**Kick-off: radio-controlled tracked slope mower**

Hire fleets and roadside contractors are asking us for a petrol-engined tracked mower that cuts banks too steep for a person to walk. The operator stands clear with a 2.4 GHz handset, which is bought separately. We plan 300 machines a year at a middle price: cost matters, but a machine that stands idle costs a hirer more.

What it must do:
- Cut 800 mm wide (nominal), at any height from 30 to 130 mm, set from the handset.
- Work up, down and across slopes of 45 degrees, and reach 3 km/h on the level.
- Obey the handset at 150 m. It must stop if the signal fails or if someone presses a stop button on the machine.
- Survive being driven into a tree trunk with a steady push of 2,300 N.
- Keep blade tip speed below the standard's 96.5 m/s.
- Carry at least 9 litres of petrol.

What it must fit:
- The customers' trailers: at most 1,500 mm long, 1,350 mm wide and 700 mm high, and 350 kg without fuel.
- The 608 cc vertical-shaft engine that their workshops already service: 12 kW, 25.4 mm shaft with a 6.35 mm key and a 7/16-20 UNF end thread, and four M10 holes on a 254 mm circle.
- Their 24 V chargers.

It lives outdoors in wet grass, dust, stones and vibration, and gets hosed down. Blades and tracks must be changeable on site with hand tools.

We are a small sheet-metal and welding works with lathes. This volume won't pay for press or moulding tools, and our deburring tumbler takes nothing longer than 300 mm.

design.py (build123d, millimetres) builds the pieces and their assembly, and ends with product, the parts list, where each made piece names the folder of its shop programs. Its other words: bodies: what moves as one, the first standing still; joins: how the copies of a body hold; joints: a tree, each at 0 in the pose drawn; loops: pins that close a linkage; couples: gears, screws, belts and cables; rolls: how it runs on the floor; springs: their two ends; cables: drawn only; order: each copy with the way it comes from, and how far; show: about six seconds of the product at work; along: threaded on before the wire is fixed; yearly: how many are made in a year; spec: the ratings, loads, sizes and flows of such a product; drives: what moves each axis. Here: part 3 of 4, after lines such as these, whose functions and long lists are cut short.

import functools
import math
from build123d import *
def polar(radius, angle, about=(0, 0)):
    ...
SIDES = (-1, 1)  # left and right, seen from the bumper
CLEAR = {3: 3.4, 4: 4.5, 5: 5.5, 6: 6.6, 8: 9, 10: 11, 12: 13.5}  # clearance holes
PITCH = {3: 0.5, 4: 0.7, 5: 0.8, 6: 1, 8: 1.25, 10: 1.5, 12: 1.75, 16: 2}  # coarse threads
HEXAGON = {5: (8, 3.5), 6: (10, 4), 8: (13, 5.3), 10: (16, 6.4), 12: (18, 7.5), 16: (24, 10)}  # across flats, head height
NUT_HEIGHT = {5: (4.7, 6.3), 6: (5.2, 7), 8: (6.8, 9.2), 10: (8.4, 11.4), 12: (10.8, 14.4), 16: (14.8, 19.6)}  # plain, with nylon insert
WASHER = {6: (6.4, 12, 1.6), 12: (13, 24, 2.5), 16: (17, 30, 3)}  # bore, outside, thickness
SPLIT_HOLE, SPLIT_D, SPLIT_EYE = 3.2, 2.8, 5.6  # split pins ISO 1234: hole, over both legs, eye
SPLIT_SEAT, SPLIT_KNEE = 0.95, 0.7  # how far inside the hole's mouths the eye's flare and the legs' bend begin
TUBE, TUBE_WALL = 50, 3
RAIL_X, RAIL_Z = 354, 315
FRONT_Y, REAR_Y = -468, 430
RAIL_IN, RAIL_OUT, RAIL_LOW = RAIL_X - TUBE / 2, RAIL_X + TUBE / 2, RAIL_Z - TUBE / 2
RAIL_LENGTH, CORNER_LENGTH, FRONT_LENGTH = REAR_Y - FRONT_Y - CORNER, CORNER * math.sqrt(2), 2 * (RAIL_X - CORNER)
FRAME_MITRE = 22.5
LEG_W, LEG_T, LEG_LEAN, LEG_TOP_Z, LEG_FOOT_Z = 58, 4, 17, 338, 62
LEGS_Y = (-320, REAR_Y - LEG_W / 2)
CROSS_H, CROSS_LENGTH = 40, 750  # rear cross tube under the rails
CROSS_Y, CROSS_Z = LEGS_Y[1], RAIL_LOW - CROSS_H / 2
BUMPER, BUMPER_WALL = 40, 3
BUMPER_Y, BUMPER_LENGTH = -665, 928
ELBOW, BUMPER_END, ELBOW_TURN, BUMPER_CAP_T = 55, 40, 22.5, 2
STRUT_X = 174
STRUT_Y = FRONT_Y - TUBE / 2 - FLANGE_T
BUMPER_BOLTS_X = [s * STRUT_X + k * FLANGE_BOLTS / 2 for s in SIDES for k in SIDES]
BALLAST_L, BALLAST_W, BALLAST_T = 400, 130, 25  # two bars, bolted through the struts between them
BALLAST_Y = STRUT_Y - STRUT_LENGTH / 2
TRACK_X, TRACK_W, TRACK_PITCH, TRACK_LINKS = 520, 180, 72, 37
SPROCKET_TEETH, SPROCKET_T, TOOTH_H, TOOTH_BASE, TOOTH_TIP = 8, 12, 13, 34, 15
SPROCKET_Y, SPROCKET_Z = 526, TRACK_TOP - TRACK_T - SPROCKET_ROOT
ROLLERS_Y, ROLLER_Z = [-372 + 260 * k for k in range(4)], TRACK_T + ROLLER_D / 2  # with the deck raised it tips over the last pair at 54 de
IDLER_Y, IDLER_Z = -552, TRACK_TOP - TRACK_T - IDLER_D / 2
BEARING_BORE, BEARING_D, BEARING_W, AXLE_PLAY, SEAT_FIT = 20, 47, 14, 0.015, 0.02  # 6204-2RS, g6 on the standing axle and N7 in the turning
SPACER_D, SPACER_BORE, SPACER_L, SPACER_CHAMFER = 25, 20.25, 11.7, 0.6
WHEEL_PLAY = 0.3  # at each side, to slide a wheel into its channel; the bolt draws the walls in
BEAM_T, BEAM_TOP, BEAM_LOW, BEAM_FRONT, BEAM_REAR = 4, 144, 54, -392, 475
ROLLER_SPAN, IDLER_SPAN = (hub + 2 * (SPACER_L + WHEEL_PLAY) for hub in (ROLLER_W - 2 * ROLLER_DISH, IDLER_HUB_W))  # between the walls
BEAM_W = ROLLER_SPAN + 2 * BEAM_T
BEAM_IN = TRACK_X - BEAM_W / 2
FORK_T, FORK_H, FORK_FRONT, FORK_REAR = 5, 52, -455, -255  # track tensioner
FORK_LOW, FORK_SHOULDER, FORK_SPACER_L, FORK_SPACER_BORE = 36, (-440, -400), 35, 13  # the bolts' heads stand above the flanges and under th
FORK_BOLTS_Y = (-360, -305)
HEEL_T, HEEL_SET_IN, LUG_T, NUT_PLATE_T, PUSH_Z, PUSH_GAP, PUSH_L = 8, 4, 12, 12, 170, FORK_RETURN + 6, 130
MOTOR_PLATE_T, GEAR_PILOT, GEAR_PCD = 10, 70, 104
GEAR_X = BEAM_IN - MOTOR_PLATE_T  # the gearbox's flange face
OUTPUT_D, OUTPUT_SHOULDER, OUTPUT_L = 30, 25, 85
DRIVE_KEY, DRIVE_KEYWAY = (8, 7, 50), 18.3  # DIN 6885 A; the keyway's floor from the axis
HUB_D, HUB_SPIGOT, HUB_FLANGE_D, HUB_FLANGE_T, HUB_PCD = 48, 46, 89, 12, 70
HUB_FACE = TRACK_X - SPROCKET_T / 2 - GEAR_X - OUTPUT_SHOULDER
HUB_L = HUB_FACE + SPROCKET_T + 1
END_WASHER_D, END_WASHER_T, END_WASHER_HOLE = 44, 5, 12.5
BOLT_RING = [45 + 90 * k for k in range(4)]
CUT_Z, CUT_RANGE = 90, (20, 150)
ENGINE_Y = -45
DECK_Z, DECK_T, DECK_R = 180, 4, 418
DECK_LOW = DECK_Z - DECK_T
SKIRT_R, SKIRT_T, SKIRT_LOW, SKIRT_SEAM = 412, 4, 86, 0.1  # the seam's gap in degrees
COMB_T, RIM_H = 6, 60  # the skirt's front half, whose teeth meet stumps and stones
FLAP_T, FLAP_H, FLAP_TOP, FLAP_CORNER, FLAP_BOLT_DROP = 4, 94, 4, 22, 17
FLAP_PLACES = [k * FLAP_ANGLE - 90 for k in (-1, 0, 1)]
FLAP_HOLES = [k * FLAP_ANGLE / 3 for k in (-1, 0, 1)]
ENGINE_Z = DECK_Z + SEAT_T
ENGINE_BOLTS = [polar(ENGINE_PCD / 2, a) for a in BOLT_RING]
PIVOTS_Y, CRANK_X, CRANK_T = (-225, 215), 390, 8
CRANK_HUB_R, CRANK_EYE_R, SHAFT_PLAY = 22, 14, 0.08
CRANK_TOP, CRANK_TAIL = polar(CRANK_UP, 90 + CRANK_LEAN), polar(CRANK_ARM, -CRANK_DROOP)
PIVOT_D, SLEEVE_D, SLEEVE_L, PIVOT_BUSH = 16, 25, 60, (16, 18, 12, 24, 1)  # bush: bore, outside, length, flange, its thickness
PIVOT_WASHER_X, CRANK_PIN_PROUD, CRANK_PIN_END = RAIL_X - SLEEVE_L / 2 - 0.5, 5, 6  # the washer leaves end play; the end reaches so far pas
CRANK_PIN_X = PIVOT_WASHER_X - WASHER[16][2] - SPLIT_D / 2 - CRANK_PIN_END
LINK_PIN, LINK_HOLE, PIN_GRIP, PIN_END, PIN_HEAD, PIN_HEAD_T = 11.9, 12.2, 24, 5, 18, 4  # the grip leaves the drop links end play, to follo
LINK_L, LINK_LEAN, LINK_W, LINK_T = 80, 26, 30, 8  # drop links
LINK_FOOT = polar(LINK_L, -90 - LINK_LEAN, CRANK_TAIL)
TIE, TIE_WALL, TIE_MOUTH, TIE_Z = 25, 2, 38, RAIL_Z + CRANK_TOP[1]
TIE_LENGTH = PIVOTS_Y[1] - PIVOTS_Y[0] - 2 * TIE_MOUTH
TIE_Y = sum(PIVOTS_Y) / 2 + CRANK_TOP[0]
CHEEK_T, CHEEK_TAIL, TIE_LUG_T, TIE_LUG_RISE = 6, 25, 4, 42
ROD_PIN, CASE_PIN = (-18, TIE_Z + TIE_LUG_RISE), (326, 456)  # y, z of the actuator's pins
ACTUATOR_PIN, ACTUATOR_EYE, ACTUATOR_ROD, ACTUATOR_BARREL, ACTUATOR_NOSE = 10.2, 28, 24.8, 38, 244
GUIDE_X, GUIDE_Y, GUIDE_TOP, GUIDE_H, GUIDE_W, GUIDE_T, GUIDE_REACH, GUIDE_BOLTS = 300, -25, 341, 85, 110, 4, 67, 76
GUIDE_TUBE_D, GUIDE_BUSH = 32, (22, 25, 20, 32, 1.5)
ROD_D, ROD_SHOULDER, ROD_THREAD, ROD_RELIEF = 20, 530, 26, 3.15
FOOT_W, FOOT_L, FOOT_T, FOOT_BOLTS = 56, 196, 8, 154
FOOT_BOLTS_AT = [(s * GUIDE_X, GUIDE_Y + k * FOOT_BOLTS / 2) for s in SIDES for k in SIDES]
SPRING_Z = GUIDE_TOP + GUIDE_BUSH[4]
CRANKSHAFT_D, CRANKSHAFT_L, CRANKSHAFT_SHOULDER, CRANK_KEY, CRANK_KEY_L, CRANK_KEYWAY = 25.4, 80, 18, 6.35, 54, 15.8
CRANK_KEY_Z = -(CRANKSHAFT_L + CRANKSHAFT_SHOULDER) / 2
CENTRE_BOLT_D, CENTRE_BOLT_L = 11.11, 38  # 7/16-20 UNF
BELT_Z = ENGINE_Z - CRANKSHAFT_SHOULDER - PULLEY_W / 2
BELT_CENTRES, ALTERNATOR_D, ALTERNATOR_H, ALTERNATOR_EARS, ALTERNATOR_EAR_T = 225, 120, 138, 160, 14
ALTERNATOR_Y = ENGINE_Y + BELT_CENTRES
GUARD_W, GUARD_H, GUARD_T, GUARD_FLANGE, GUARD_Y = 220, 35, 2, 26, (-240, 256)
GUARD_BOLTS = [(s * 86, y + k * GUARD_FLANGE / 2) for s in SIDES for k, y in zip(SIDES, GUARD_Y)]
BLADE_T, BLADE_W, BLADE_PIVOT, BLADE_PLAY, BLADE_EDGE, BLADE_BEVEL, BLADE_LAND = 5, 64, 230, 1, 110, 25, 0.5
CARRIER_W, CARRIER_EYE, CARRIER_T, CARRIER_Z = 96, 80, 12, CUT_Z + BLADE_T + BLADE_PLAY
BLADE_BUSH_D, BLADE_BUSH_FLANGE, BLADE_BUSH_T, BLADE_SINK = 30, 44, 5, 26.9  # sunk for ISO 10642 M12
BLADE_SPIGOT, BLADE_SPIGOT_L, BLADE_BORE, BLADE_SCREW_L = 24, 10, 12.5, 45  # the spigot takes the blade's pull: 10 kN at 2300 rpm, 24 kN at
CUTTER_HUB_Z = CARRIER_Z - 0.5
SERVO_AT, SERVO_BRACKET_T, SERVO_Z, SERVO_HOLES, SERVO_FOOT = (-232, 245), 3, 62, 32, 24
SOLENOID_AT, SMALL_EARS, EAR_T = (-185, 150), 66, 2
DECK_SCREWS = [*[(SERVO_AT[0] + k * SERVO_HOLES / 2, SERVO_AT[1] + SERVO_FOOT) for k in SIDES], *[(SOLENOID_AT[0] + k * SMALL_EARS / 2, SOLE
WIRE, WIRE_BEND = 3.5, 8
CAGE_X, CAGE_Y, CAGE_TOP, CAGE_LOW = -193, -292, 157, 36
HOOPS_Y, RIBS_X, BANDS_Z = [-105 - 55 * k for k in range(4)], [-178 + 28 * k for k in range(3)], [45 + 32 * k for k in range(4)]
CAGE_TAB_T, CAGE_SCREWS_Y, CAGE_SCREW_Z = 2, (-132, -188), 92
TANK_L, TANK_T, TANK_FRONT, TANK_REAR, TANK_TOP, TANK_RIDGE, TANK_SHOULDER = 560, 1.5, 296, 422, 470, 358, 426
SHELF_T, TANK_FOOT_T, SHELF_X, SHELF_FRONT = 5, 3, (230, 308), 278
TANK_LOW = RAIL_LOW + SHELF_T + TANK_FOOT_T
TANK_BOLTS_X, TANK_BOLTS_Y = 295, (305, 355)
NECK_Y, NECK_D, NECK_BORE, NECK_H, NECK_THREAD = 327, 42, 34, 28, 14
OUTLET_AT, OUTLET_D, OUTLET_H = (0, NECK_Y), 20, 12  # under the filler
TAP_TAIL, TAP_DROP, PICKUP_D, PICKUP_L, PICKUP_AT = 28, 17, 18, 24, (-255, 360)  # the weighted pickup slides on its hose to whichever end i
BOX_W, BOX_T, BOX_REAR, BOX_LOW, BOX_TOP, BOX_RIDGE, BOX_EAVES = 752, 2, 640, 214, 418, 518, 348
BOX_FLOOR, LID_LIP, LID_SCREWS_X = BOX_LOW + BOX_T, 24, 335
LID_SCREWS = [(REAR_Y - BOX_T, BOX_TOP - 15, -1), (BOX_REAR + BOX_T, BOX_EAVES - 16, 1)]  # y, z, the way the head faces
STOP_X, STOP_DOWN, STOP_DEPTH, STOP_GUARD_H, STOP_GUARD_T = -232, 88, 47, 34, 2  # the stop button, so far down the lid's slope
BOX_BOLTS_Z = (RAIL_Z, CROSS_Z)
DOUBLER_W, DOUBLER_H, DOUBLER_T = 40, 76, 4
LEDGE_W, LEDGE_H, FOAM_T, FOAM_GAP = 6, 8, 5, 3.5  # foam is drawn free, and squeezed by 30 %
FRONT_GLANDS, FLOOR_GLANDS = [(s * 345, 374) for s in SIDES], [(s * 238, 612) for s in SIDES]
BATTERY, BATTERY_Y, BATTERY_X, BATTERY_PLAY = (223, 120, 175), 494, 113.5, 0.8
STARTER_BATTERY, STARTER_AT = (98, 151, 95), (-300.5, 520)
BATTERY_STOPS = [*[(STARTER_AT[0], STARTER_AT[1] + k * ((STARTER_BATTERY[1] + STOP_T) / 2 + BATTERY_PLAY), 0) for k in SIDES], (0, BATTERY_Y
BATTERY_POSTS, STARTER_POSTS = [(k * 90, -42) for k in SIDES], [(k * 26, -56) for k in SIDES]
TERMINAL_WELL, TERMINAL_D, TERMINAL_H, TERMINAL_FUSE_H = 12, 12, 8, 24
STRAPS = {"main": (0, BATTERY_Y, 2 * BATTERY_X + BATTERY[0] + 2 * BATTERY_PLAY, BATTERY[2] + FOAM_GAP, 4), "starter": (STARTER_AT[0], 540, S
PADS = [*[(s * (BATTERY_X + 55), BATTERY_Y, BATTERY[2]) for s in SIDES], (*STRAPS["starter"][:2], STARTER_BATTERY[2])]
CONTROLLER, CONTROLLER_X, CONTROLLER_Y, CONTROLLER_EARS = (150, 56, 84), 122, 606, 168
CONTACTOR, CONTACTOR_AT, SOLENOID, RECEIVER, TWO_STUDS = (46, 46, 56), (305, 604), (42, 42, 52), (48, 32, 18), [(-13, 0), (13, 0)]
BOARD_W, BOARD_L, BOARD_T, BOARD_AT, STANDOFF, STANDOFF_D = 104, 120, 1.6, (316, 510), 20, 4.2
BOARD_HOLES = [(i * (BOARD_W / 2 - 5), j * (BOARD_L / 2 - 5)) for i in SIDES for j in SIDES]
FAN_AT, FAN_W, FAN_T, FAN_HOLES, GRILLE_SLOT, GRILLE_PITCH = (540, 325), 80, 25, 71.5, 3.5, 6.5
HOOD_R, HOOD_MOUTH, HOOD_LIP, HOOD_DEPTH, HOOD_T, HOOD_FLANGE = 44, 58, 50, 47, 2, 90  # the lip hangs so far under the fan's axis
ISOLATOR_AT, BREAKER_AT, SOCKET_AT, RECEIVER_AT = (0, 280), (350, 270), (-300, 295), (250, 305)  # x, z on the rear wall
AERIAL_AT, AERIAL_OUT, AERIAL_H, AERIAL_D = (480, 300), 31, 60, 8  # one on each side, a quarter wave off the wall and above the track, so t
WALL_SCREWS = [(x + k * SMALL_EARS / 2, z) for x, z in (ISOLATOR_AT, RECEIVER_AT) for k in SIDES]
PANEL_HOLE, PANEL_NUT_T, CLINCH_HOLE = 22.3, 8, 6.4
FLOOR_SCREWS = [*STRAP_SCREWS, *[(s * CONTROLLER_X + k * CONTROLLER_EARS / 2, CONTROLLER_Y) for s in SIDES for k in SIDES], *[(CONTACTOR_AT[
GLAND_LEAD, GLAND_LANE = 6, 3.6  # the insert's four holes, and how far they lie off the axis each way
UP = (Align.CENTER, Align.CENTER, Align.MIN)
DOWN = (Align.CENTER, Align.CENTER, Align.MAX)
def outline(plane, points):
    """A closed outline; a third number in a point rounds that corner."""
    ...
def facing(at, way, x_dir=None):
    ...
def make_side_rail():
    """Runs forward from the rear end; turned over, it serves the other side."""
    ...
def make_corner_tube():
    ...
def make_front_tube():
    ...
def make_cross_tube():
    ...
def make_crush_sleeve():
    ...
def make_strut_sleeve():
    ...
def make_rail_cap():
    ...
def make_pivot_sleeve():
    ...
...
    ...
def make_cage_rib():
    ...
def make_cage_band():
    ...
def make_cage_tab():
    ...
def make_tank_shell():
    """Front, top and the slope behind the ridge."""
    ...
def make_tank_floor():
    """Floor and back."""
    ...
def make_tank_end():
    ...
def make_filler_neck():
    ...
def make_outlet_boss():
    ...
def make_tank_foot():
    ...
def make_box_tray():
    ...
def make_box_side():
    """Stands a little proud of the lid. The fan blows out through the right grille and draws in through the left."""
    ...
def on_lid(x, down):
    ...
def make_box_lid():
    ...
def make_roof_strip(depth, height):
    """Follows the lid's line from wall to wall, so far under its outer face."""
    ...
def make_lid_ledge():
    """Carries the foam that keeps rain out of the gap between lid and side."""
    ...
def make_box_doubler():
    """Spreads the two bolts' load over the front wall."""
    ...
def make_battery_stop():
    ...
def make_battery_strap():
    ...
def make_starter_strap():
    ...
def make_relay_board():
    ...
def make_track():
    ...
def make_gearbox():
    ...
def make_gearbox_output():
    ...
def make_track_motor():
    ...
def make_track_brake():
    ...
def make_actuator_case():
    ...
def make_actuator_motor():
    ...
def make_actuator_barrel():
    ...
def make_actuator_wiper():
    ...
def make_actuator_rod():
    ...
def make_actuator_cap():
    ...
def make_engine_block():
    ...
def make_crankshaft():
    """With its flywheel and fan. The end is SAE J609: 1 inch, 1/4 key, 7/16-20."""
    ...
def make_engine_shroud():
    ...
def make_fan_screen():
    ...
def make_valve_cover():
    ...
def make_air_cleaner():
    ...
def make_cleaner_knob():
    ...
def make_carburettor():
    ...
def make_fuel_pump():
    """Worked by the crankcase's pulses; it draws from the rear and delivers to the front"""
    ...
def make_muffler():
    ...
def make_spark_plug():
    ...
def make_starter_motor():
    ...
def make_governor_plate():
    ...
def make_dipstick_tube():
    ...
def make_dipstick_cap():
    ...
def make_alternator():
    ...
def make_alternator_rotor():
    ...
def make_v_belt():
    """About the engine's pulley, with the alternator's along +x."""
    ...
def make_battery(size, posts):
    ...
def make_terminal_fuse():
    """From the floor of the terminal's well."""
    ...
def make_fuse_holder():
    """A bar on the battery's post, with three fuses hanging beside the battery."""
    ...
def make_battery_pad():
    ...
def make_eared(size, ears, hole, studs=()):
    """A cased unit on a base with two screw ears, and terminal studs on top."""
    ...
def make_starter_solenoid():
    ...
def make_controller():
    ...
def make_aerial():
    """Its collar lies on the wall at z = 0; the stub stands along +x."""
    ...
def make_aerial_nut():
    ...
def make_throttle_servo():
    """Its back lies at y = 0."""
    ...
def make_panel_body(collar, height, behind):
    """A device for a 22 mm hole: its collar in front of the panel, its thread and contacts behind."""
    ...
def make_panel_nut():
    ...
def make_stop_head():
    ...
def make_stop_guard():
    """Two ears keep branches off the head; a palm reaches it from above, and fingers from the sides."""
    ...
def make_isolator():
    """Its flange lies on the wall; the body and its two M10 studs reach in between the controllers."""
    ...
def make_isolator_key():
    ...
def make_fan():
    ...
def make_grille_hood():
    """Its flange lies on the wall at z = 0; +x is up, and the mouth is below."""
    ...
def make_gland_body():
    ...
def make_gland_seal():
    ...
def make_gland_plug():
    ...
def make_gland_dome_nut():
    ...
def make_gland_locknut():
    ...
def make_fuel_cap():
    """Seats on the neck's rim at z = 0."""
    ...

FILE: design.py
def make_fuel_tap():
    """Screws up into the tank's boss. One tail stands in the tank for the pickup's hose; the other points along +x."""
    with BuildPart() as tap:
        Cylinder(10 / 2, 10, align=UP)
        Cylinder(3.5, TAP_TAIL, align=UP)
        with BuildSketch():
            RegularPolygon(17 / 2, 6, major_radius=False)
        extrude(amount=-26)
        with Locations((0, -9, -15)):
            Box(26, 8, 7)  # lever
        with Locations(facing((0, 0, -TAP_DROP), (1, 0, 0))):
            Cylinder(3.5, TAP_TAIL, align=UP)
            Cylinder(2.5, TAP_TAIL, align=UP, mode=Mode.SUBTRACT)
        with Locations((0, 0, TAP_TAIL)):
            Hole(2.5, TAP_TAIL + TAP_DROP + 2.5)
    return tap.part


def make_fuel_pickup():
    """A brass weight with a strainer, along z; the hose is at its top."""
    with BuildPart() as pickup:
        Cylinder(PICKUP_D / 2, PICKUP_L)
        fillet(pickup.edges().filter_by(GeomType.CIRCLE), 5)
        Hole(2.5)
    return pickup.part


# Bought: standard parts


@functools.cache
def make_bolt(d, length, size=None):
    flats, head = size or HEXAGON[d]
    with BuildPart() as bolt:
        with BuildSketch():
            RegularPolygon(flats / 2, 6, major_radius=False)
        extrude(amount=head)
        revolve(outline(Plane.XZ, [(0, 0), (flats * 0.6, 0), (flats * 0.6, head - flats * 0.07), (flats * 0.48, head), (0, head)]), Axis.Z, mode=Mode.INTERSECT)
        Cylinder(d / 2, length, align=DOWN)
        chamfer(bolt.edges().group_by(Axis.Z)[0], 0.6)
    return bolt.part


def make_coach_bolt():
    """ISO 8678, M10 x 35: its square neck can't turn in the slot."""
    with BuildPart() as bolt:
        revolve(outline(Plane.XZ, [(0, -35), (4.4, -35), (5, -34.4), (5, 0), (11, 0), (11, 1), (6, 4.6, 6), (0, 4.6)]), Axis.Z)
        Box(10.4, 10.4, 3.6, align=DOWN)
    return bolt.part


@functools.cache
def make_screw(d, length, head, height, socket):
    """A round head with a hexagon socket or a recess."""
    with BuildPart() as screw:
        revolve(outline(Plane.XZ, [(0, -length), (d / 2 - 0.4, -length), (d / 2, 0.4 - length), (d / 2, 0), (head / 2, 0), (head / 2, height, height / 2), (0, height)]), Axis.Z)
        with BuildSketch(Plane.XY.offset(height)):
            RegularPolygon(socket / 2, 6, major_radius=False)
        extrude(amount=-height / 2, mode=Mode.SUBTRACT)
    return screw.part


def make_blade_screw():
    with BuildPart() as screw:
        revolve(outline(Plane.XZ, [(0, 0), (BLADE_SINK / 2, 0), (6, 6 - BLADE_SINK / 2), (6, 1.2 - BLADE_SCREW_L), (4.8, -BLADE_SCREW_L), (0, -BLADE_SCREW_L)]), Axis.Z)
        with BuildSketch():
            RegularPolygon(8 / 2, 6, major_radius=False)
        extrude(amount=-4.5, mode=Mode.SUBTRACT)
    return screw.part


@functools.cache
def make_nut(d, nylon=True):
    flats, (plain, tall) = HEXAGON[d][0], NUT_HEIGHT[d]
    with BuildPart() as nut:
        with BuildSketch():
            RegularPolygon(flats / 2, 6, major_radius=False)
        extrude(amount=plain)
        if nylon:
            Cylinder(flats * 0.47, tall, align=UP)
            fillet(nut.edges().group_by(Axis.Z)[-1], d / 10)
        Hole(d / 2)
    return nut.part


@functools.cache
def make_ring(bore, outside, height):
    with BuildPart() as ring:
        Cylinder(outside / 2, height, align=UP)
        Hole(bore / 2)
    return ring.part


def make_flanged_bush(bore, outside, length, flange, t):
    with BuildPart() as bush:
        revolve(outline(Plane.XZ, [(bore / 2, t), (flange / 2, t), (flange / 2, 0), (outside / 2, 0), (outside / 2, t + 0.8 - length), (outside / 2 - 0.45, t - length), (bore / 2, t - length)]), Axis.Z)
    return bush.part


def make_key(width, height, length):
    """Lies along z, with its underside at x = 0."""
    with BuildPart() as key:
        with BuildSketch(Plane.YZ):
            SlotOverall(length, width, rotation=90)
        extrude(amount=height)
    return key.part


def make_clinch_nut():
    with BuildPart() as nut:
        Cylinder(8.7 / 2, 2, align=UP)
        Cylinder(CLINCH_HOLE / 2, 0.9, align=DOWN)
        Hole(5 / 2)
    return nut.part


def make_split_pin(pin, length):
    """About the axis of the pin that it secures, which lies along y. The eye is tapped home, the legs are bent apart over the hole's far mouth, and both lie flat on the washer."""
    d, gap, centre = SPLIT_D, SPLIT_D / 100, 2 * SPLIT_HOLE - SPLIT_EYE / 2
    mouth = math.sqrt(pin**2 - SPLIT_HOLE**2) / 2
    top, low = mouth - SPLIT_SEAT, SPLIT_KNEE - mouth
    r = (SPLIT_EYE - d) / 2 + gap
    flare = (centre**2 + gap**2 - r**2) / (2 * (r - gap))
    neck = ((flare + gap) * r / (flare + r), top + flare * centre / (flare + r))
    with BuildPart() as split_pin:
        for s, leg in ((1, length + SPLIT_HOLE), (-1, length)):
            with BuildSketch(Plane.XY.offset(top)) as section:
                Circle(d / 2)
                with Locations((s * (gap - d), 0)):
                    Rectangle(2 * d, 2 * d, mode=Mode.SUBTRACT)
            knee = polar(d, 90 + s * 150, (s * (gap + d), low))
            with BuildLine(Plane.XZ) as path:
                shank = Line((s * gap, top), (s * gap, low))
                bend = TangentArc((s * gap, low), knee, tangent=(0, -1))
                Line(knee, polar(leg - shank.length - bend.length, s * 60 - 90, knee))
            sweep(section.sketch, path=path.line)
        with BuildLine(Plane.XZ) as path:
            foot = TangentArc((-gap, top), (-neck[0], neck[1]), tangent=(0, 1))
            loop = TangentArc((-neck[0], neck[1]), neck, tangent=foot % 1)
            TangentArc(neck, (gap, top), tangent=loop % 1)
        sweep(section.sketch, path=path.line)
    return split_pin.part


# Places. Copies are numbered from left to right, and on each side from front to rear.


def turned_over(s):
    """The frame's right half, and the same pieces turned over for the left."""
    return Location((0, 0, RAIL_Z), (0, 90 - 90 * s, 0))


def outward(s, x, y, z):
    return facing((s * x, y, z), (s, 0, 0), (0, 0, 1))


def inward(s, x, y, z):
    return facing((s * x, y, z), (-s, 0, 0), (0, 0, 1))


def forward(x, y, z):
    return facing((x, y, z), (0, -1, 0), (1, 0, 0))


def rearward(x, y, z):
    return facing((x, y, z), (0, 1, 0), (1, 0, 0))


def under(x, y, z):
    return facing((x, y, z), (0, 0, -1), (1, 0, 0))


def bumper_joint(k):
    """The start of the k-th short piece at the bumper's right end."""
    at = (BUMPER_LENGTH / 2, BUMPER_Y)
    for i in range(k):
        at = polar((ELBOW, ELBOW, BUMPER_END)[i], (i + 1) * ELBOW_TURN, at)
    return Location((*at, 0), (0, 0, min(k + 1, 3) * ELBOW_TURN))


def actuator(s):
    return facing((s * CRANK_X, *CASE_PIN), (0, ROD_PIN[0] - CASE_PIN[0], ROD_PIN[1] - CASE_PIN[1]), (s * Vector(0, ROD_PIN[1] - CASE_PIN[1], CASE_PIN[0] - ROD_PIN[0])).normalized())


def on_pivot(y, arm):
    return y + arm[0], RAIL_Z + arm[1]


WHEELS = [(s, y, z, span) for s in SIDES for y, z, span in [(IDLER_Y, IDLER_Z, IDLER_SPAN), *[(y, ROLLER_Z, ROLLER_SPAN) for y in ROLLERS_Y]]]
SPACERS = [inward(k, k * s * TRACK_X + span / 2 - WHEEL_PLAY, y, z) for s, y, z, span in WHEELS for k in SIDES]
DRIVES = [outward(s, GEAR_X, SPROCKET_Y, SPROCKET_Z) for s in SIDES]
PIVOTS = [(s, y) for s in SIDES for y in PIVOTS_Y]
LINK_PINS = [(s, *on_pivot(y, arm)) for s, y in PIVOTS for arm in (CRANK_TAIL, LINK_FOOT)]
CRANK_IN, CRANK_OUT, TIE_HALF = CRANK_X - CRANK_T / 2, CRANK_X + CRANK_T / 2, TIE / 2 - TIE_WALL
TIE_PINS = [inward(s, CRANK_X + TIE_HALF, *on_pivot(y, CRANK_TOP)) for s, y in PIVOTS]
CRANK_PINS = [outward(s, CRANK_PIN_X, y, RAIL_Z) for s, y in PIVOTS]
PINS = [*[outward(s, CRANK_IN, y, z) for s, y, z in LINK_PINS], *TIE_PINS]
SET_DOWN = WIRE - 0.04
ENGINE = Pos(0, ENGINE_Y, ENGINE_Z)
CUTTER = Pos(0, ENGINE_Y, 0)
FLAP_BOLTS = [CUTTER * radial(SKIRT_R, a + b, DECK_LOW - FLAP_BOLT_DROP) for a in FLAP_PLACES for b in FLAP_HOLES]
FAN = inward(1, BOX_W / 2, *FAN_AT)
ISOLATOR_PLACE, *PANEL = [rearward(x, BOX_REAR, z) for x, z in (ISOLATOR_AT, BREAKER_AT, SOCKET_AT)]
GLANDS = [*[forward(x, REAR_Y, z) for x, z in FRONT_GLANDS], *[under(x, y, BOX_LOW) for x, y in FLOOR_GLANDS]]
CRUSH_SLEEVES = [*[rearward(x, FRONT_Y - TUBE / 2, RAIL_Z) for x in BUMPER_BOLTS_X], *[outward(s, RAIL_IN, GUIDE_Y + k * GUIDE_BOLTS / 2, RAIL_Z) for s in SIDES for k in SIDES], *[rearward(s * RAIL_X, CROSS_Y - TUBE / 2, CROSS_Z) for s in SIDES]]
CLINCH_NUTS = [*[facing((s * LID_SCREWS_X, y - 2 * way * BOX_T, z), (0, -way, 0)) for y, z, way in LID_SCREWS for s in SIDES], *[forward(x, BOX_REAR - BOX_T, z) for x, z in WALL_SCREWS], *[under(x, y, BOX_LOW) for x, y in FLOOR_SCREWS]]
STOP = on_lid(STOP_X, STOP_DOWN)
AERIALS = [outward(s, BOX_W / 2 + BOX_T, *AERIAL_AT) for s in SIDES]
HOODS = [outward(s, BOX_W / 2 + BOX_T, *FAN_AT) for s in SIDES]
PICKUP = outward(1, *PICKUP_AT, TANK_LOW + TANK_T + PICKUP_D / 2)

if __name__ == "__main__":
    rail, corner_tube, rail_cap, sleeve, leg, beam, motor_plate = make_side_rail(), make_corner_tube(), make_rail_cap(), make_pivot_sleeve(), make_leg(), make_track_beam(), make_motor_plate()
    nut_plate, tension_lug, shelf, elbow, bumper_end, bumper_cap = make_nut_plate(), make_tension_lug(), make_tank_shelf(), make_bumper_elbow(), make_bumper_end(), make_bumper_cap()
    strut, strut_flange, track, roller, idler, fork, heel = make_strut(), make_strut_flange(), make_track(), make_roller(), make_idler(), make_idler_fork(), make_fork_heel()
    roller_axle, idler_axle, spacer, sprocket, sprocket_hub, end_washer = make_roller_axle(), make_idler_axle(), make_wheel_spacer(), make_sprocket(), make_sprocket_hub(), make_end_washer()
    inner_ring, outer_ring = make_ring(BEARING_BORE, 28.6, BEARING_W), make_ring(28.7, BEARING_D, BEARING_W)
    gearbox, output, motor, brake, drive_key = make_gearbox(), make_gearbox_output(), make_track_motor(), make_track_brake(), make_key(*DRIVE_KEY)
    crank, crank_pin, tie_bar, cheek, tie_lug, link = make_bell_crank(), make_crank_pin(), make_tie_bar(), make_tie_cheek(), make_tie_lug(), make_drop_link()
    pivot_bush, guide_bush, link_pin, link_split_pin = make_flanged_bush(*PIVOT_BUSH), make_flanged_bush(*GUIDE_BUSH), make_link_pin(), make_split_pin(LINK_PIN, 20)

    case, actuator_motor, barrel, wiper, actuator_rod = make_actuator_case(), make_actuator_motor(), make_actuator_barrel(), make_actuator_wiper(), make_actuator_rod()
    bracket, guide_tube, guide_rod, rod_foot, spring = make_guide_bracket(), make_guide_tube(), make_guide_rod(), make_rod_foot(), make_deck_spring()
    flap, deck_rib, blade, blade_bush, blade_screw = make_flap(), make_deck_rib(), make_blade(), make_blade_bush(), make_blade_screw()
    hoop, cage_rib, band, tank_end, tank_foot, box_side = make_cage_hoop(), make_cage_rib(), make_cage_band(), make_tank_end(), make_tank_foot(), make_box_side()
    battery, controller, pad, panel_nut = make_battery(BATTERY, BATTERY_POSTS), make_controller(), make_battery_pad(), make_panel_nut()
    gland_body, gland_seal, dome_nut, locknut = make_gland_body(), make_gland_seal(), make_gland_dome_nut(), make_gland_locknut()
    crush_sleeve, doubler, ledge, lid_seal = make_crush_sleeve(), make_box_doubler(), make_lid_ledge(), make_roof_strip(BOX_T + FOAM_GAP - FOAM_T, FOAM_T)
    fork_spacer, pivot_split_pin, actuator_cap, coach_bolt = make_fork_spacer(), make_split_pin(PIVOT_D - SHAFT_PLAY, 25), make_actuator_cap(), make_coach_bolt()
    battery_stop, clinch_nut, m5_screw, aerial, aerial_nut = make_battery_stop(), make_clinch_nut(), make_screw(5, 8, 9.5, 2.75, 3), make_aerial(), make_aerial_nut()
    grille_hood, ballast_bar, strut_sleeve = make_grille_hood(), make_ballast_bar(), make_strut_sleeve()

    assembly = Compound(children=[
        Pos(-FRONT_LENGTH / 2, FRONT_Y, RAIL_Z) * make_front_tube(),  # Front tube-1
        *[turned_over(s) * Pos(FRONT_LENGTH / 2, FRONT_Y) * Rot(0, 0, 2 * FRAME_MITRE) * corner_tube for s in SIDES],  # Corner tube
        *[turned_over(-s) * Pos(-RAIL_X, REAR_Y) * Rot(0, 0, -90) * rail for s in SIDES],  # Side rail
        Pos(-CROSS_LENGTH / 2, CROSS_Y, CROSS_Z) * make_cross_tube(),  # Cross tube-1
        *[place * crush_sleeve for place in CRUSH_SLEEVES],  # Crush sleeve
        *[forward(s * RAIL_X, REAR_Y, RAIL_Z) * rail_cap for s in SIDES],  # Rail cap
        *[outward(s, RAIL_X + 1 - SLEEVE_L / 2, y, RAIL_Z) * sleeve for s, y in PIVOTS],  # Pivot sleeve
        *[Pos(0, y) * Rot(0, 0, 90 - 90 * s) * leg for s in SIDES for y in LEGS_Y],  # Leg
        *[Pos(s * TRACK_X, 0) * beam for s in SIDES],  # Track beam
        *[Pos(s * (GEAR_X + MOTOR_PLATE_T / 2), SPROCKET_Y, SPROCKET_Z) * motor_plate for s in SIDES],  # Motor plate
        *[under(s * TRACK_X, sum(FORK_BOLTS_Y) / 2, BEAM_TOP - BEAM_T) * nut_plate for s in SIDES],  # Nut plate
        *[forward(s * TRACK_X, FORK_REAR + PUSH_GAP + LUG_T, BEAM_TOP) * tension_lug for s in SIDES],  # Tension lug
        make_left_post(),  # Left post-1
        make_right_post(),  # Right post-1
        *[Location((0, 0, RAIL_LOW + SHELF_T / 2), (0, 90 - 90 * s, 0)) * shelf for s in SIDES],  # Tank shelf

        Pos(-BUMPER_LENGTH / 2, BUMPER_Y, RAIL_Z) * make_bumper_bar(),  # Bumper bar-1
        *[turned_over(s) * bumper_joint(k) * elbow for s in SIDES for k in (0, 1)],  # Bumper elbow
        *[turned_over(s) * bumper_joint(2) * bumper_end for s in SIDES],  # Bumper end
        *[turned_over(s) * bumper_joint(3) * Rot(0, 90, 0) * bumper_cap for s in SIDES],  # Bumper cap
        *[Location((s * STRUT_X, STRUT_Y, RAIL_Z), (0, 0, -90)) * strut for s in SIDES],  # Strut
        *[rearward(s * STRUT_X, STRUT_Y, RAIL_Z) * strut_flange for s in SIDES],  # Strut flange
        *[Pos(s * STRUT_X, BALLAST_Y, RAIL_Z - BUMPER / 2) * strut_sleeve for s in SIDES],  # Strut sleeve
        *[forward(x, STRUT_Y, RAIL_Z) * make_bolt(10, 75) for x in BUMPER_BOLTS_X],  # Bumper bolt
        *[rearward(x, FRONT_Y + TUBE / 2, RAIL_Z) * make_nut(10) for x in BUMPER_BOLTS_X],  # Bumper nut
        *[Pos(0, BALLAST_Y, z) * ballast_bar for z in (RAIL_Z + BUMPER / 2, RAIL_Z - BUMPER / 2 - BALLAST_T)],  # Ballast bar
        *[Pos(s * STRUT_X, BALLAST_Y, RAIL_Z + BUMPER / 2 + BALLAST_T) * make_bolt(10, 110) for s in SIDES],  # Ballast bolt
        *[under(s * STRUT_X, BALLAST_Y, RAIL_Z - BUMPER / 2 - BALLAST_T) * make_nut(10) for s in SIDES],  # Ballast nut

        *[Pos(s * TRACK_X, 0) * track for s in SIDES],  # Track
        *[Pos(s * TRACK_X, 0, BEAM_TOP) * fork for s in SIDES],  # Idler fork
        *[forward(s * TRACK_X, FORK_REAR - HEEL_SET_IN, BEAM_TOP + FORK_T) * heel for s in SIDES],  # Fork heel
        *[under(s * TRACK_X, y, BEAM_TOP + FORK_T + FORK_SPACER_L) * fork_spacer for s in SIDES for y in FORK_BOLTS_Y],  # Fork spacer
        *[Pos(s * TRACK_X, y, BEAM_TOP + FORK_T + FORK_SPACER_L) * make_bolt(12, 60) for s in SIDES for y in FORK_BOLTS_Y],  # Fork bolt
        *[rearward(s * TRACK_X, FORK_REAR - HEEL_SET_IN + PUSH_L, PUSH_Z) * make_bolt(12, PUSH_L) for s in SIDES],  # Push screw
        *[rearward(s * TRACK_X, FORK_REAR + PUSH_GAP + LUG_T, PUSH_Z) * make_nut(12, False) for s in SIDES],  # Push nut
        *[outward(1, s * TRACK_X, IDLER_Y, IDLER_Z) * idler for s in SIDES],  # Idler
        *[outward(1, s * TRACK_X, IDLER_Y, IDLER_Z) * idler_axle for s in SIDES],  # Idler axle
        *[outward(1, s * TRACK_X, y, ROLLER_Z) * roller for s in SIDES for y in ROLLERS_Y],  # Roller
        *[outward(1, s * TRACK_X, y, ROLLER_Z) * roller_axle for s in SIDES for y in ROLLERS_Y],  # Roller axle
        *[place * Pos(0, 0, SPACER_L) * inner_ring for place in SPACERS],  # Bearing inner ring
        *[place * Pos(0, 0, SPACER_L) * outer_ring for place in SPACERS],  # Bearing outer ring
        *[place * spacer for place in SPACERS],  # Wheel spacer
        *[inward(s, TRACK_X - IDLER_SPAN / 2 - FORK_T, IDLER_Y, IDLER_Z) * make_bolt(10, 90) for s in SIDES],  # Idler bolt
        *[outward(s, TRACK_X + IDLER_SPAN / 2 + FORK_T, IDLER_Y, IDLER_Z) * make_nut(10) for s in SIDES],  # Idler nut
        *[inward(s, BEAM_IN, y, ROLLER_Z) * make_bolt(10, 160) for s in SIDES for y in ROLLERS_Y],  # Axle bolt
        *[outward(s, BEAM_IN + BEAM_W, y, ROLLER_Z) * make_nut(10) for s in SIDES for y in ROLLERS_Y],  # Axle nut

        *[place * gearbox for place in DRIVES],  # Gearbox
        *[place * output for place in DRIVES],  # Gearbox output
        *[place * motor for place in DRIVES],  # Track motor
        *[place * brake for place in DRIVES],  # Track brake
        *[place * Pos(*polar(GEAR_PCD / 2, a), MOTOR_PLATE_T) * make_bolt(10, 25) for place in DRIVES for a in BOLT_RING],  # Gearbox bolt
        *[place * Pos(OUTPUT_D / 2 - 4, 0, (OUTPUT_SHOULDER + OUTPUT_L) / 2) * drive_key for place in DRIVES],  # Drive key
        *[place * Pos(0, 0, OUTPUT_SHOULDER) * sprocket_hub for place in DRIVES],  # Sprocket hub
        *[place * Pos(0, 0, OUTPUT_SHOULDER + HUB_FACE) * sprocket for place in DRIVES],  # Sprocket
        *[place * Pos(*polar(HUB_PCD / 2, a), OUTPUT_SHOULDER + HUB_FACE + SPROCKET_T) * make_bolt(10, 25) for place in DRIVES for a in BOLT_RING],  # Sprocket bolt
        *[place * Pos(0, 0, OUTPUT_SHOULDER + HUB_L) * end_washer for place in DRIVES],  # End washer
        *[place * Pos(0, 0, OUTPUT_SHOULDER + HUB_L + END_WASHER_T) * make_bolt(10, 25) for place in DRIVES],  # End bolt

        *[way(s, RAIL_X + 1 + k * SLEEVE_L / 2, y, RAIL_Z) * pivot_bush for s, y in PIVOTS for k, way in ((-1, inward), (1, outward))],  # Pivot bush
        *[Pos(s * CRANK_X, y, RAIL_Z) * crank for s, y in PIVOTS],  # Bell crank
        *[place * crank_pin for place in CRANK_PINS],  # Crank pin
        *[inward(s, PIVOT_WASHER_X, y, RAIL_Z) * make_ring(*WASHER[16]) for s, y in PIVOTS],  # Pivot washer
        *[place * rearward(0, 0, CRANK_PIN_END) * pivot_split_pin for place in CRANK_PINS],  # Pivot split pin
        *[Location((s * CRANK_X, TIE_Y - TIE_LENGTH / 2, TIE_Z), (0, 0, 90)) * tie_bar for s in SIDES],  # Tie bar
        *[facing((s * CRANK_X + k * (TIE_HALF - CHEEK_T / 2), *on_pivot(y, CRANK_TOP)), (1, 0, 0), (0, math.copysign(1, TIE_Y - y), 0)) * cheek for s, y in PIVOTS for k in SIDES],  # Tie cheek
        *[Pos(s * CRANK_X + k * (TIE + TIE_LUG_T) / 2, *ROD_PIN) * tie_lug for s in SIDES for k in SIDES],  # Tie lug
        *[facing((s * (CRANK_OUT + WASHER[12][2] + 0.2 + LINK_T / 2), *on_pivot(y, polar(LINK_L / 2, -90 - LINK_LEAN, CRANK_TAIL))), (1, 0, 0), (0, *polar(1, 90 - LINK_LEAN))) * link for s, y in PIVOTS],  # Drop link
        *[place * link_pin for place in PINS],  # Link pin
        *[outward(s, x, y, z) * make_ring(*WASHER[12]) for s, y, z in LINK_PINS for x in (CRANK_OUT + 0.1, CRANK_IN + PIN_GRIP - WASHER[12][2])],  # Link washer
        *[place * Pos(0, 0, PIN_GRIP - WASHER[12][2]) * make_ring(*WASHER[12]) for place in TIE_PINS],  # Tie washer
        *[place * rearward(0, 0, PIN_CROSS) * link_split_pin for place in PINS],  # Link split pin
        *[actuator(s) * case for s in SIDES],  # Actuator case
        *[actuator(s) * actuator_motor for s in SIDES],  # Actuator motor
        *[actuator(s) * barrel for s in SIDES],  # Actuator barrel
        *[actuator(s) * wiper for s in SIDES],  # Actuator wiper
        *[actuator(s) * actuator_rod for s in SIDES],  # Actuator rod
        *[actuator(s) * actuator_cap for s in SIDES],  # Actuator cap
        *[outward(s, CRANK_X + ACTUATOR_EYE / 2, *CASE_PIN) * make_bolt(10, 45) for s in SIDES],  # Case bolt
        *[inward(s, CRANK_X - ACTUATOR_EYE / 2, *CASE_PIN) * make_nut(10) for s in SIDES],  # Case nut
        *[outward(s, CRANK_X + TIE / 2 + TIE_LUG_T, *ROD_PIN) * make_bolt(10, 55) for s in SIDES],  # Lug bolt
        *[inward(s, CRANK_X - TIE / 2 - TIE_LUG_T, *ROD_PIN) * make_nut(10) for s in SIDES],  # Lug nut

        *[Location((s * GUIDE_X, GUIDE_Y, GUIDE_TOP), (0, 0, 90 - 90 * s)) * bracket for s in SIDES],  # Guide bracket
        *[under(s * GUIDE_X, GUIDE_Y, GUIDE_TOP - GUIDE_T) * guide_tube for s in SIDES],  # Guide tube
        *[place * guide_bush for s in SIDES for place in (under(s * GUIDE_X, GUIDE_Y, GUIDE_TOP - GUIDE_H), Pos(s * GUIDE_X, GUIDE_Y, GUIDE_TOP))],  # Guide bush
        *[inward(s, RAIL_IN - GUIDE_T, GUIDE_Y + k * GUIDE_BOLTS / 2, RAIL_Z) * make_bolt(10, 70) for s in SIDES for k in SIDES],  # Guide bolt
        *[outward(s, RAIL_OUT, GUIDE_Y + k * GUIDE_BOLTS / 2, RAIL_Z) * make_nut(10) for s in SIDES for k in SIDES],  # Guide nut
        *[Pos(s * GUIDE_X, GUIDE_Y, ROD_SHOULDER - ROD_L) * guide_rod for s in SIDES],  # Guide rod
        *[Pos(s * GUIDE_X, GUIDE_Y, DECK_Z) * rod_foot for s in SIDES],  # Rod foot
        *[Pos(x, y, DECK_Z + FOOT_T) * make_bolt(10, 30) for x, y in FOOT_BOLTS_AT],  # Foot bolt
        *[under(x, y, DECK_LOW) * make_nut(10) for x, y in FOOT_BOLTS_AT],  # Foot nut
        *[Pos(s * GUIDE_X, GUIDE_Y, SPRING_Z) * spring for s in SIDES],  # Deck spring
        *[Pos(s * GUIDE_X, GUIDE_Y, ROD_SHOULDER) * make_ring(*WASHER[16]) for s in SIDES],  # Spring washer
        *[Pos(s * GUIDE_X, GUIDE_Y, ROD_SHOULDER + WASHER[16][2]) * make_nut(16) for s in SIDES],  # Spring nut

        CUTTER * Pos(0, 0, DECK_LOW) * make_deck_plate(),  # Deck plate-1
        CUTTER * Location((0, 0, DECK_LOW), (0, 0, -90)) * make_deck_skirt(),  # Deck skirt-1
        CUTTER * Location((0, 0, DECK_LOW), (0, 0, 90)) * make_rear_skirt(),  # Rear skirt-1
        CUTTER * Pos(0, 0, DECK_Z) * make_engine_seat(),  # Engine seat-1
        *[Pos(s * CRANK_X, sum(PIVOTS_Y) / 2 + LINK_FOOT[0], DECK_Z) * deck_rib for s in SIDES],  # Deck rib
        *[CUTTER * Location((0, 0, DECK_LOW), (0, 0, a)) * flap for a in FLAP_PLACES],  # Flap
        *[place * under(0, 0, -0.04) * make_bolt(6, 20) for place in FLAP_BOLTS],  # Flap bolt
        *[place * Pos(0, 0, COMB_T + FLAP_T) * make_ring(*WASHER[6]) for place in FLAP_BOLTS],  # Flap washer
        *[place * Pos(0, 0, COMB_T + FLAP_T + WASHER[6][2]) * make_nut(6) for place in FLAP_BOLTS],  # Flap nut
        Pos(0, 0, DECK_LOW) * make_belt_guard(),  # Belt guard-1
        *[under(x, y, DECK_LOW - GUARD_T) * make_bolt(6, 16) for x, y in GUARD_BOLTS],  # Guard bolt
        *[Pos(x, y, DECK_Z) * make_nut(6) for x, y in GUARD_BOLTS],  # Guard nut
        Pos(*SERVO_AT, DECK_Z) * make_servo_bracket(),  # Servo bracket-1
        Pos(*SERVO_AT, DECK_Z + SERVO_Z) * make_throttle_servo(),  # Throttle servo-1
        *[rearward(SERVO_AT[0] + k * SERVO_HOLES / 2, SERVO_AT[1] + SERVO_BRACKET_T, DECK_Z + SERVO_Z) * make_bolt(6, 12) for k in SIDES],  # Servo bolt
        Pos(*SOLENOID_AT, DECK_Z) * make_starter_solenoid(),  # Starter solenoid-1
        *[Pos(x, y, DECK_Z + t) * make_bolt(6, 16) for (x, y), t in zip(DECK_SCREWS, (SERVO_BRACKET_T, SERVO_BRACKET_T, EAR_T, EAR_T))],  # Deck bolt
        *[under(x, y, DECK_LOW) * make_nut(6) for x, y in DECK_SCREWS],  # Deck nut

        ENGINE * make_engine_block(),  # Engine block-1
        ENGINE * make_crankshaft(),  # Crankshaft-1
        ENGINE * make_engine_shroud(),  # Engine shroud-1
        ENGINE * make_fan_screen(),  # Fan screen-1
        ENGINE * make_valve_cover(),  # Valve cover-1
        ENGINE * make_air_cleaner(),  # Air cleaner-1
        ENGINE * make_cleaner_knob(),  # Cleaner knob-1
        ENGINE * make_carburettor(),  # Carburettor-1
        ENGINE * make_fuel_pump(),  # Fuel pump-1
        ENGINE * make_muffler(),  # Muffler-1
        ENGINE * make_spark_plug(),  # Spark plug-1
        ENGINE * make_starter_motor(),  # Starter motor-1
        ENGINE * make_governor_plate(),  # Governor plate-1
        ENGINE * make_dipstick_tube(),  # Dipstick tube-1
        ENGINE * make_dipstick_cap(),  # Dipstick cap-1
        *[CUTTER * under(x, y, DECK_LOW) * make_bolt(10, 30) for x, y in ENGINE_BOLTS],  # Engine bolt
        *[ENGINE * facing((CAGE_X, y, CAGE_TOP), (0, 1, 0), (1, 0, 0)) * hoop for y in HOOPS_Y],  # Cage hoop
        *[ENGINE * facing((x, CAGE_Y - SET_DOWN, CAGE_TOP + SET_DOWN), (-1, 0, 0), (0, 1, 0)) * cage_rib for x in RIBS_X],  # Cage rib
        *[ENGINE * Pos(CAGE_X - SET_DOWN, CAGE_Y, z) * band for z in BANDS_Z],  # Cage band
        ENGINE * outward(1, CAGE_X + WIRE / 2, HOOPS_Y[1], CAGE_SCREW_Z) * make_cage_tab(),  # Cage tab-1
        *[ENGINE * inward(1, CAGE_X + WIRE / 2, y, CAGE_SCREW_Z) * make_bolt(6, 12) for y in CAGE_SCREWS_Y],  # Cage bolt

        Pos(0, ALTERNATOR_Y, DECK_Z) * make_alternator(),  # Alternator-1
        Pos(0, ALTERNATOR_Y, DECK_Z) * make_alternator_rotor(),  # Alternator rotor-1
        *[under(s * ALTERNATOR_EARS / 2, ALTERNATOR_Y, DECK_LOW) * coach_bolt for s in SIDES],  # Alternator bolt
        *[Pos(s * ALTERNATOR_EARS / 2, ALTERNATOR_Y, DECK_Z + ALTERNATOR_EAR_T) * make_nut(10) for s in SIDES],  # Alternator nut
        CUTTER * Location((0, 0, BELT_Z), (0, 0, 90)) * make_v_belt(),  # V-belt-1
        ENGINE * Pos(CRANK_KEYWAY - 0.3 - CRANK_KEY, 0, CRANK_KEY_Z) * make_key(CRANK_KEY, CRANK_KEY, CRANK_KEY_L),  # Crankshaft key-1
        CUTTER * Pos(0, 0, BELT_Z) * make_engine_pulley(),  # Engine pulley-1
        CUTTER * Pos(0, 0, CUTTER_HUB_Z) * make_cutter_hub(),  # Cutter hub-1
        CUTTER * Pos(0, 0, CARRIER_Z) * make_blade_carrier(),  # Blade carrier-1
        *[CUTTER * under(*polar(HUB_PCD / 2, a), CARRIER_Z) * make_bolt(10, 25) for a in BOLT_RING],  # Carrier bolt
        CUTTER * under(0, 0, CUTTER_HUB_Z) * end_washer,  # End washer-3
        *[CUTTER * Pos(s * BLADE_PIVOT, 0, CARRIER_Z + CARRIER_T) * end_washer for s in SIDES],  # End washer
        CUTTER * under(0, 0, CUTTER_HUB_Z - END_WASHER_T) * make_bolt(CENTRE_BOLT_D, CENTRE_BOLT_L, (15.9, 7.1)),  # Centre bolt-1
        *[CUTTER * Location((s * BLADE_PIVOT, 0, CUT_Z), (0, 0, 90 - 90 * s)) * blade for s in SIDES],  # Blade
        *[CUTTER * Pos(s * BLADE_PIVOT, 0, CUT_Z - BLADE_BUSH_T) * blade_bush for s in SIDES],  # Blade bush
        *[CUTTER * under(s * BLADE_PIVOT, 0, CUT_Z - BLADE_BUSH_T) * blade_screw for s in SIDES],  # Blade screw
        *[CUTTER * Pos(s * BLADE_PIVOT, 0, CARRIER_Z + CARRIER_T + END_WASHER_T) * make_nut(12) for s in SIDES],  # Blade nut

        make_tank_shell(),  # Tank shell-1
        make_tank_floor(),  # Tank floor-1
        *[Pos(s * (TANK_L + TANK_T) / 2, 0) * tank_end for s in SIDES],  # Tank end
        Pos(0, NECK_Y, TANK_TOP) * make_filler_neck(),  # Filler neck-1
        under(*OUTLET_AT, TANK_LOW) * make_outlet_boss(),  # Outlet boss-1
        *[Location((0, 0, TANK_LOW - TANK_FOOT_T / 2), (0, 90 - 90 * s, 0)) * tank_foot for s in SIDES],  # Tank foot
        *[Pos(s * TANK_BOLTS_X, y, TANK_LOW) * make_bolt(8, 20) for s in SIDES for y in TANK_BOLTS_Y],  # Tank bolt
        *[under(s * TANK_BOLTS_X, y, RAIL_LOW) * make_nut(8) for s in SIDES for y in TANK_BOLTS_Y],  # Tank nut
        Pos(0, NECK_Y, TANK_TOP + NECK_H) * make_fuel_cap(),  # Fuel cap-1
        Pos(*OUTLET_AT, TANK_LOW - OUTLET_H) * make_fuel_tap(),  # Fuel tap-1
        PICKUP * make_fuel_pickup(),  # Fuel pickup-1

        make_box_tray(),  # Box tray-1
        *[Pos(s * (BOX_W + BOX_T) / 2, 0) * box_side for s in SIDES],  # Box side
        *[Location((x, y, BOX_FLOOR), (0, 0, angle)) * battery_stop for x, y, angle in BATTERY_STOPS],  # Battery stop
        *[place * clinch_nut for place in CLINCH_NUTS],  # Clinch nut
        *[Pos(s * (BOX_W - LEDGE_W) / 2, 0) * ledge for s in SIDES],  # Lid ledge
        *[Pos(s * (BOX_W - LEDGE_W) / 2, 0) * lid_seal for s in SIDES],  # Lid seal
        make_box_lid(),  # Box lid-1
        *[facing((s * LID_SCREWS_X, y, z), (0, way, 0)) * m5_screw for y, z, way in LID_SCREWS for s in SIDES],  # Lid screw
        *[rearward(s * RAIL_X, REAR_Y + BOX_T, sum(BOX_BOLTS_Z) / 2) * doubler for s in SIDES],  # Box doubler
        *[rearward(s * RAIL_X, REAR_Y + BOX_T + DOUBLER_T, RAIL_Z) * make_bolt(10, 20) for s in SIDES],  # Upper box bolt
        *[rearward(s * RAIL_X, REAR_Y + BOX_T + DOUBLER_T, CROSS_Z) * make_bolt(10, 80) for s in SIDES],  # Lower box bolt
        *[forward(s * RAIL_X, REAR_Y - LEG_W, CROSS_Z) * make_nut(10) for s in SIDES],  # Box nut
        *[place * gland_body for place in GLANDS],  # Gland body
        *[place * gland_seal for place in GLANDS],  # Gland seal
        *[place * dome_nut for place in GLANDS],  # Gland dome nut
        *[place * locknut for place in GLANDS],  # Gland locknut
        GLANDS[1] * Pos(GLAND_LANE, GLAND_LANE) * make_gland_plug(),  # Gland plug-1
        *[Pos(s * BATTERY_X, BATTERY_Y, BOX_FLOOR) * battery for s in SIDES],  # Battery
        Pos(*STARTER_AT, BOX_FLOOR) * make_battery(STARTER_BATTERY, STARTER_POSTS),  # Starter battery-1
        Pos(*STARTER_AT, BOX_FLOOR + STARTER_BATTERY[2] - TERMINAL_WELL) * Pos(*STARTER_POSTS[0]) * make_terminal_fuse(),  # Starter fuse-1
        Pos(-BATTERY_X, BATTERY_Y, BOX_FLOOR + BATTERY[2] - TERMINAL_WELL) * Pos(*BATTERY_POSTS[0]) * make_fuse_holder(),  # Fuse holder-1
        *[Pos(x, y, BOX_FLOOR + z + FOAM_GAP) * pad for x, y, z in PADS],  # Battery pad
        Pos(*STRAPS["main"][:2], BOX_FLOOR) * make_battery_strap(),  # Battery strap-1
        Pos(*STRAPS["starter"][:2], BOX_FLOOR) * make_starter_strap(),  # Starter strap-1
        *[Pos(s * CONTROLLER_X, CONTROLLER_Y, BOX_FLOOR) * controller for s in SIDES],  # Motor controller
        Pos(*CONTACTOR_AT, BOX_FLOOR) * make_eared(CONTACTOR, SMALL_EARS, CLEAR[5], TWO_STUDS),  # Contactor-1
        *[Pos(x, y, BOX_FLOOR + STRAPS["main"][4]) * make_screw(5, 10, 9.5, 2.75, 3) for x, y in FLOOR_SCREWS[:2]],  # Strap screw
        *[Pos(x, y, BOX_FLOOR + EAR_T) * m5_screw for x, y in FLOOR_SCREWS[2:]],  # Floor screw
        *[Pos(*BOARD_AT, BOX_LOW) * Pos(x, y) * make_ring(3, STANDOFF_D, STANDOFF) for x, y in BOARD_HOLES],  # Standoff
        Pos(*BOARD_AT, BOX_LOW + STANDOFF) * make_relay_board(),  # Relay board-1
        *[Pos(*BOARD_AT, BOX_LOW + STANDOFF + BOARD_T) * Pos(x, y) * make_screw(3, 6, 5.6, 2.4, 2) for x, y in BOARD_HOLES],  # Board screw
        FAN * make_fan(),  # Fan-1
        *[FAN * under(i * FAN_HOLES / 2, j * FAN_HOLES / 2, -BOX_T - HOOD_T) * make_screw(4.8, 13, 9.5, 3.7, 3) for i in SIDES for j in SIDES],  # Fan screw
        *[place * grille_hood for place in HOODS],  # Grille hood
        *[HOODS[0] * Pos(i * FAN_HOLES / 2, j * FAN_HOLES / 2, HOOD_T) * make_screw(5, 12, 9.5, 2.75, 3) for i in SIDES for j in SIDES],  # Hood screw
        *[HOODS[0] * under(i * FAN_HOLES / 2, j * FAN_HOLES / 2, -BOX_T) * make_nut(5) for i in SIDES for j in SIDES],  # Hood nut
        rearward(RECEIVER_AT[0], BOX_REAR, RECEIVER_AT[1]) * make_eared(RECEIVER, SMALL_EARS, CLEAR[5]),  # Receiver-1
        *[place * aerial for place in AERIALS],  # Aerial
        *[place * aerial_nut for place in AERIALS],  # Aerial nut
        *[rearward(x, BOX_REAR + EAR_T, z) * m5_screw for x, z in WALL_SCREWS[:2]],  # Isolator screw
        *[rearward(x, BOX_REAR + EAR_T, z) * m5_screw for x, z in WALL_SCREWS[2:]],  # Receiver screw
        STOP * make_stop_guard(),  # Stop guard-1

        STOP * Pos(0, 0, STOP_GUARD_T) * make_panel_body(29.5, 11, STOP_DEPTH),  # Stop button-1
        STOP * Pos(0, 0, STOP_GUARD_T) * make_stop_head(),  # Stop head-1
        ISOLATOR_PLACE * make_isolator(),  # Isolator-1
        ISOLATOR_PLACE * make_isolator_key(),  # Isolator key-1
        PANEL[0] * make_panel_body(26, 10, 22),  # Breaker-1
        PANEL[1] * make_panel_body(28, 14, 22),  # Charging socket-1
        *[place * panel_nut for place in (*PANEL, STOP)],  # Panel nut
    ])


# The product

BLUE, BLACK, ZINC = "#0b3a9c paint", "#121214 paint", "zinc steel"
S235, DC01, C45, FREE_CUTTING = "mild steel S235", "steel DC01", "steel C45", "free-cutting steel 11SMnPb30"
MADE = [
    (S235, BLUE, ["Front tube", "Corner tube", "Side rail", "Cross tube", "Crush sleeve", "Rail cap", "Pivot sleeve", "Leg", "Track beam", "Motor plate", "Nut plate", "Tension lug", "Left post", "Right post", "Tank shelf",
                  "Bumper bar", "Bumper elbow", "Bumper end", "Bumper cap", "Strut", "Strut flange", "Strut sleeve", "Idler fork", "Fork heel", "Lid ledge"]),
    (S235, BLACK, ["Bell crank", "Crank pin", "Tie bar", "Tie cheek", "Tie lug", "Drop link", "Guide bracket", "Guide tube", "Rod foot", "Deck plate", "Rear skirt", "Engine seat", "Deck rib",
                   "Servo bracket", "Cage hoop", "Cage rib", "Cage band", "Cage tab", "Filler neck", "Outlet boss", "Tank foot", "Battery strap", "Ballast bar"]),
    (S235, ZINC, ["Box doubler"]),
    ("structural steel S355", ZINC, ["Guide rod"]),
    ("structural steel S355", BLACK, ["Blade carrier", "Deck skirt"]),
    (DC01, BLUE, ["Box tray", "Box side", "Box lid", "Battery stop"]),
    (DC01, BLACK, ["Belt guard", "Tank shell", "Tank floor", "Tank end", "Starter strap"]),
    (C45, ZINC, ["Sprocket hub", "Cutter hub", "Blade bush", "End washer"]),
    (FREE_CUTTING, ZINC, ["Roller axle", "Idler axle", "Wheel spacer", "Fork spacer", "Link pin"]),
    ("cast iron", BLACK, ["Roller", "Idler", "Engine pulley"]),
    ("alloy steel 42CrMo4", BLACK, ["Sprocket", "Blade"]),
    ("spring steel", "#b9b49a steel", ["Deck spring"]),
    ("rubber NR", "black rubber", ["Flap"]),
    ("FR4", "green", ["Relay board"]),
]
STANDARD = {
    "ISO4017 M6x12": ["Servo bolt", "Cage bolt"], "ISO4017 M6x16": ["Guard bolt", "Deck bolt"], "ISO4017 M6x20": ["Flap bolt"], "ISO4017 M8x20": ["Tank bolt"],
    "ISO4017 M10x20": ["Upper box bolt"], "ISO4017 M10x25": ["Carrier bolt", "Gearbox bolt", "Sprocket bolt", "End bolt"],
    "ISO4017 M10x30": ["Foot bolt", "Engine bolt"], "ISO4017 M10x45": ["Case bolt"], "ISO4017 M10x55": ["Lug bolt"],
    "ISO4017 M10x70": ["Guide bolt"], "ISO4017 M10x75": ["Bumper bolt"], "ISO4017 M10x80": ["Lower box bolt"], "ISO4017 M10x90": ["Idler bolt"], "ISO4017 M10x160": ["Axle bolt"],
    "ISO4017 M12x60": ["Fork bolt"], "ISO4017 M10x110": ["Ballast bolt"], "ISO4017 M12x130": ["Push screw"],
    "ISO10642 M12x45": ["Blade screw"], "ISO7380 M5x8": ["Lid screw", "Floor screw", "Isolator screw", "Receiver screw"], "ISO7380 M5x10": ["Strap screw"], "ISO7380 M5x12": ["Hood screw"], "ISO7045 M3x6": ["Board screw"], "TAPPING 4.8x13": ["Fan screw"],
    "ISO7040 M5": ["Hood nut"], "ISO7040 M6": ["Flap nut", "Guard nut", "Deck nut"], "ISO7040 M8": ["Tank nut"], "ISO7089 M6": ["Flap washer"],
    "ISO7040 M10": ["Bumper nut", "Idler nut", "Axle nut", "Case nut", "Lug nut", "Guide nut", "Foot nut", "Alternator nut", "Box nut", "Ballast nut"], "ISO7040 M12": ["Blade nut"], "ISO7040 M16": ["Spring nut"], "ISO4032 M12": ["Push nut"],
    "ISO7089 M12": ["Link washer", "Tie washer"], "ISO7089 M16": ["Spring washer", "Pivot washer"],
    "CLINCH M5": ["Clinch nut"], "STANDOFF M3x20": ["Standoff"],
}


def thread(d, start, end, male=False, pitch=None):
    return {"male": male, "d": d, "pitch": pitch or PITCH[d], "from": list(start), "to": list(end)}


def bought(name, material, finish, grams, *threads, **more):
    return {"bought": name, "material": material, "finish": finish, "grams": grams, **({"threads": list(threads)} if threads else {}), **more}


GEARMOTOR = "brushless gear motor 24 V 1500 W 3000 rpm with Hall sensors, spring-applied 5 N m brake and planetary gearbox 30:1"
ACTUATOR = "electric linear actuator 24 V 3 A, 3000 N, 8 mm/s, stroke 100, self-locking, with adjustable end switches, IP66"
PETROL_ENGINE = "petrol engine: four-stroke OHV motor 608 cc 12 kW, vertical shaft 25.4 mm, with electric starter and charging coil 12 V, automatic choke, pulse fuel pump and muffler with spark arrester"
BEARING = "sealed ball bearing 6204-2RS, 20 x 47 x 14"
ALTERNATOR = "self-exciting alternator 28 V 55 A with regulator and pulley"
STOP_BUTTON, ISOLATOR = "emergency stop button for a 22 mm hole, 2 NC, IP65", "battery isolator switch 24 V 250 A with key, flange and two M10 studs"
GLAND = "cable gland M25 x 1.5, nylon, with a sealing insert for four 6 mm leads"
PANEL_THREAD = thread(22, (0, 0, -12), (0, 0, -0.5), True, 1.5)
CAGE_SEAT = CAGE_X + WIRE / 2 + CAGE_TAB_T
UNITS = {
    "Track": bought("rubber track belt 180 x 72 x 37 with steel cores and cords", "rubber", "#35322f rubber", 24000, flexible=True),
    "Bearing inner ring": bought(BEARING, "bearing steel", "bright steel", 34),
    "Bearing outer ring": bought(BEARING, "bearing steel", "bright steel", 72),
    "Gearbox": bought(GEARMOTOR, "steel", "black paint", 5000, *[thread(10, (*polar(GEAR_PCD / 2, a), 0), (*polar(GEAR_PCD / 2, a), -18)) for a in BOLT_RING]),
    "Gearbox output": bought(GEARMOTOR, "steel", "bright steel", 1100, thread(10, (0, 0, OUTPUT_L), (0, 0, OUTPUT_L - 24))),
    "Track motor": bought(GEARMOTOR, "aluminium", "black paint", 6400),
    "Track brake": bought(GEARMOTOR, "steel", "black paint", 1500),
    "Drive key": bought("parallel key 8 x 7 x 50, DIN 6885 form A", C45, "bright steel", 21),
    "Actuator case": bought(ACTUATOR, "aluminium", "#4a4c50 paint", 750),
    "Actuator motor": bought(ACTUATOR, "steel", "#2c2c2e paint", 900),
    "Actuator barrel": bought(ACTUATOR, "aluminium", "aluminium", 400),
    "Actuator wiper": bought(ACTUATOR, "pa6", "black plastic", 10),
    "Actuator rod": bought(ACTUATOR, "stainless steel", "aluminium", 420),
    "Actuator cap": bought(ACTUATOR, "pa6", "black plastic", 2),
    "Pivot split pin": bought("split pin 3.2 x 25, ISO 1234, zinc plated, tapped home and opened", "mild steel", ZINC, 1.6),
    "Link split pin": bought("split pin 3.2 x 20, ISO 1234, zinc plated, tapped home and opened", "mild steel", ZINC, 1.4),
    "Pivot bush": bought("flanged plain bush 16 x 18 x 12, flange 24, bronze with PTFE lining", "bronze", "bronze", 7),
    "Guide bush": bought("flanged plain bush 22 x 25 x 20, flange 32, self-lubricating nylon", "pa6", "black plastic", 3),
    "Engine block": bought(PETROL_ENGINE, "aluminium", "#55544f paint", 17000, *[thread(10, (x, y, 0), (x, y, 24)) for x, y in ENGINE_BOLTS]),
    "Crankshaft": bought(PETROL_ENGINE, "steel", "blackened steel", 10000, thread(CENTRE_BOLT_D, (0, 0, -CRANKSHAFT_L), (0, 0, 30 - CRANKSHAFT_L), pitch=1.27)),
    "Engine shroud": bought(PETROL_ENGINE, "pa6", "#4b4845 plastic", 1100),
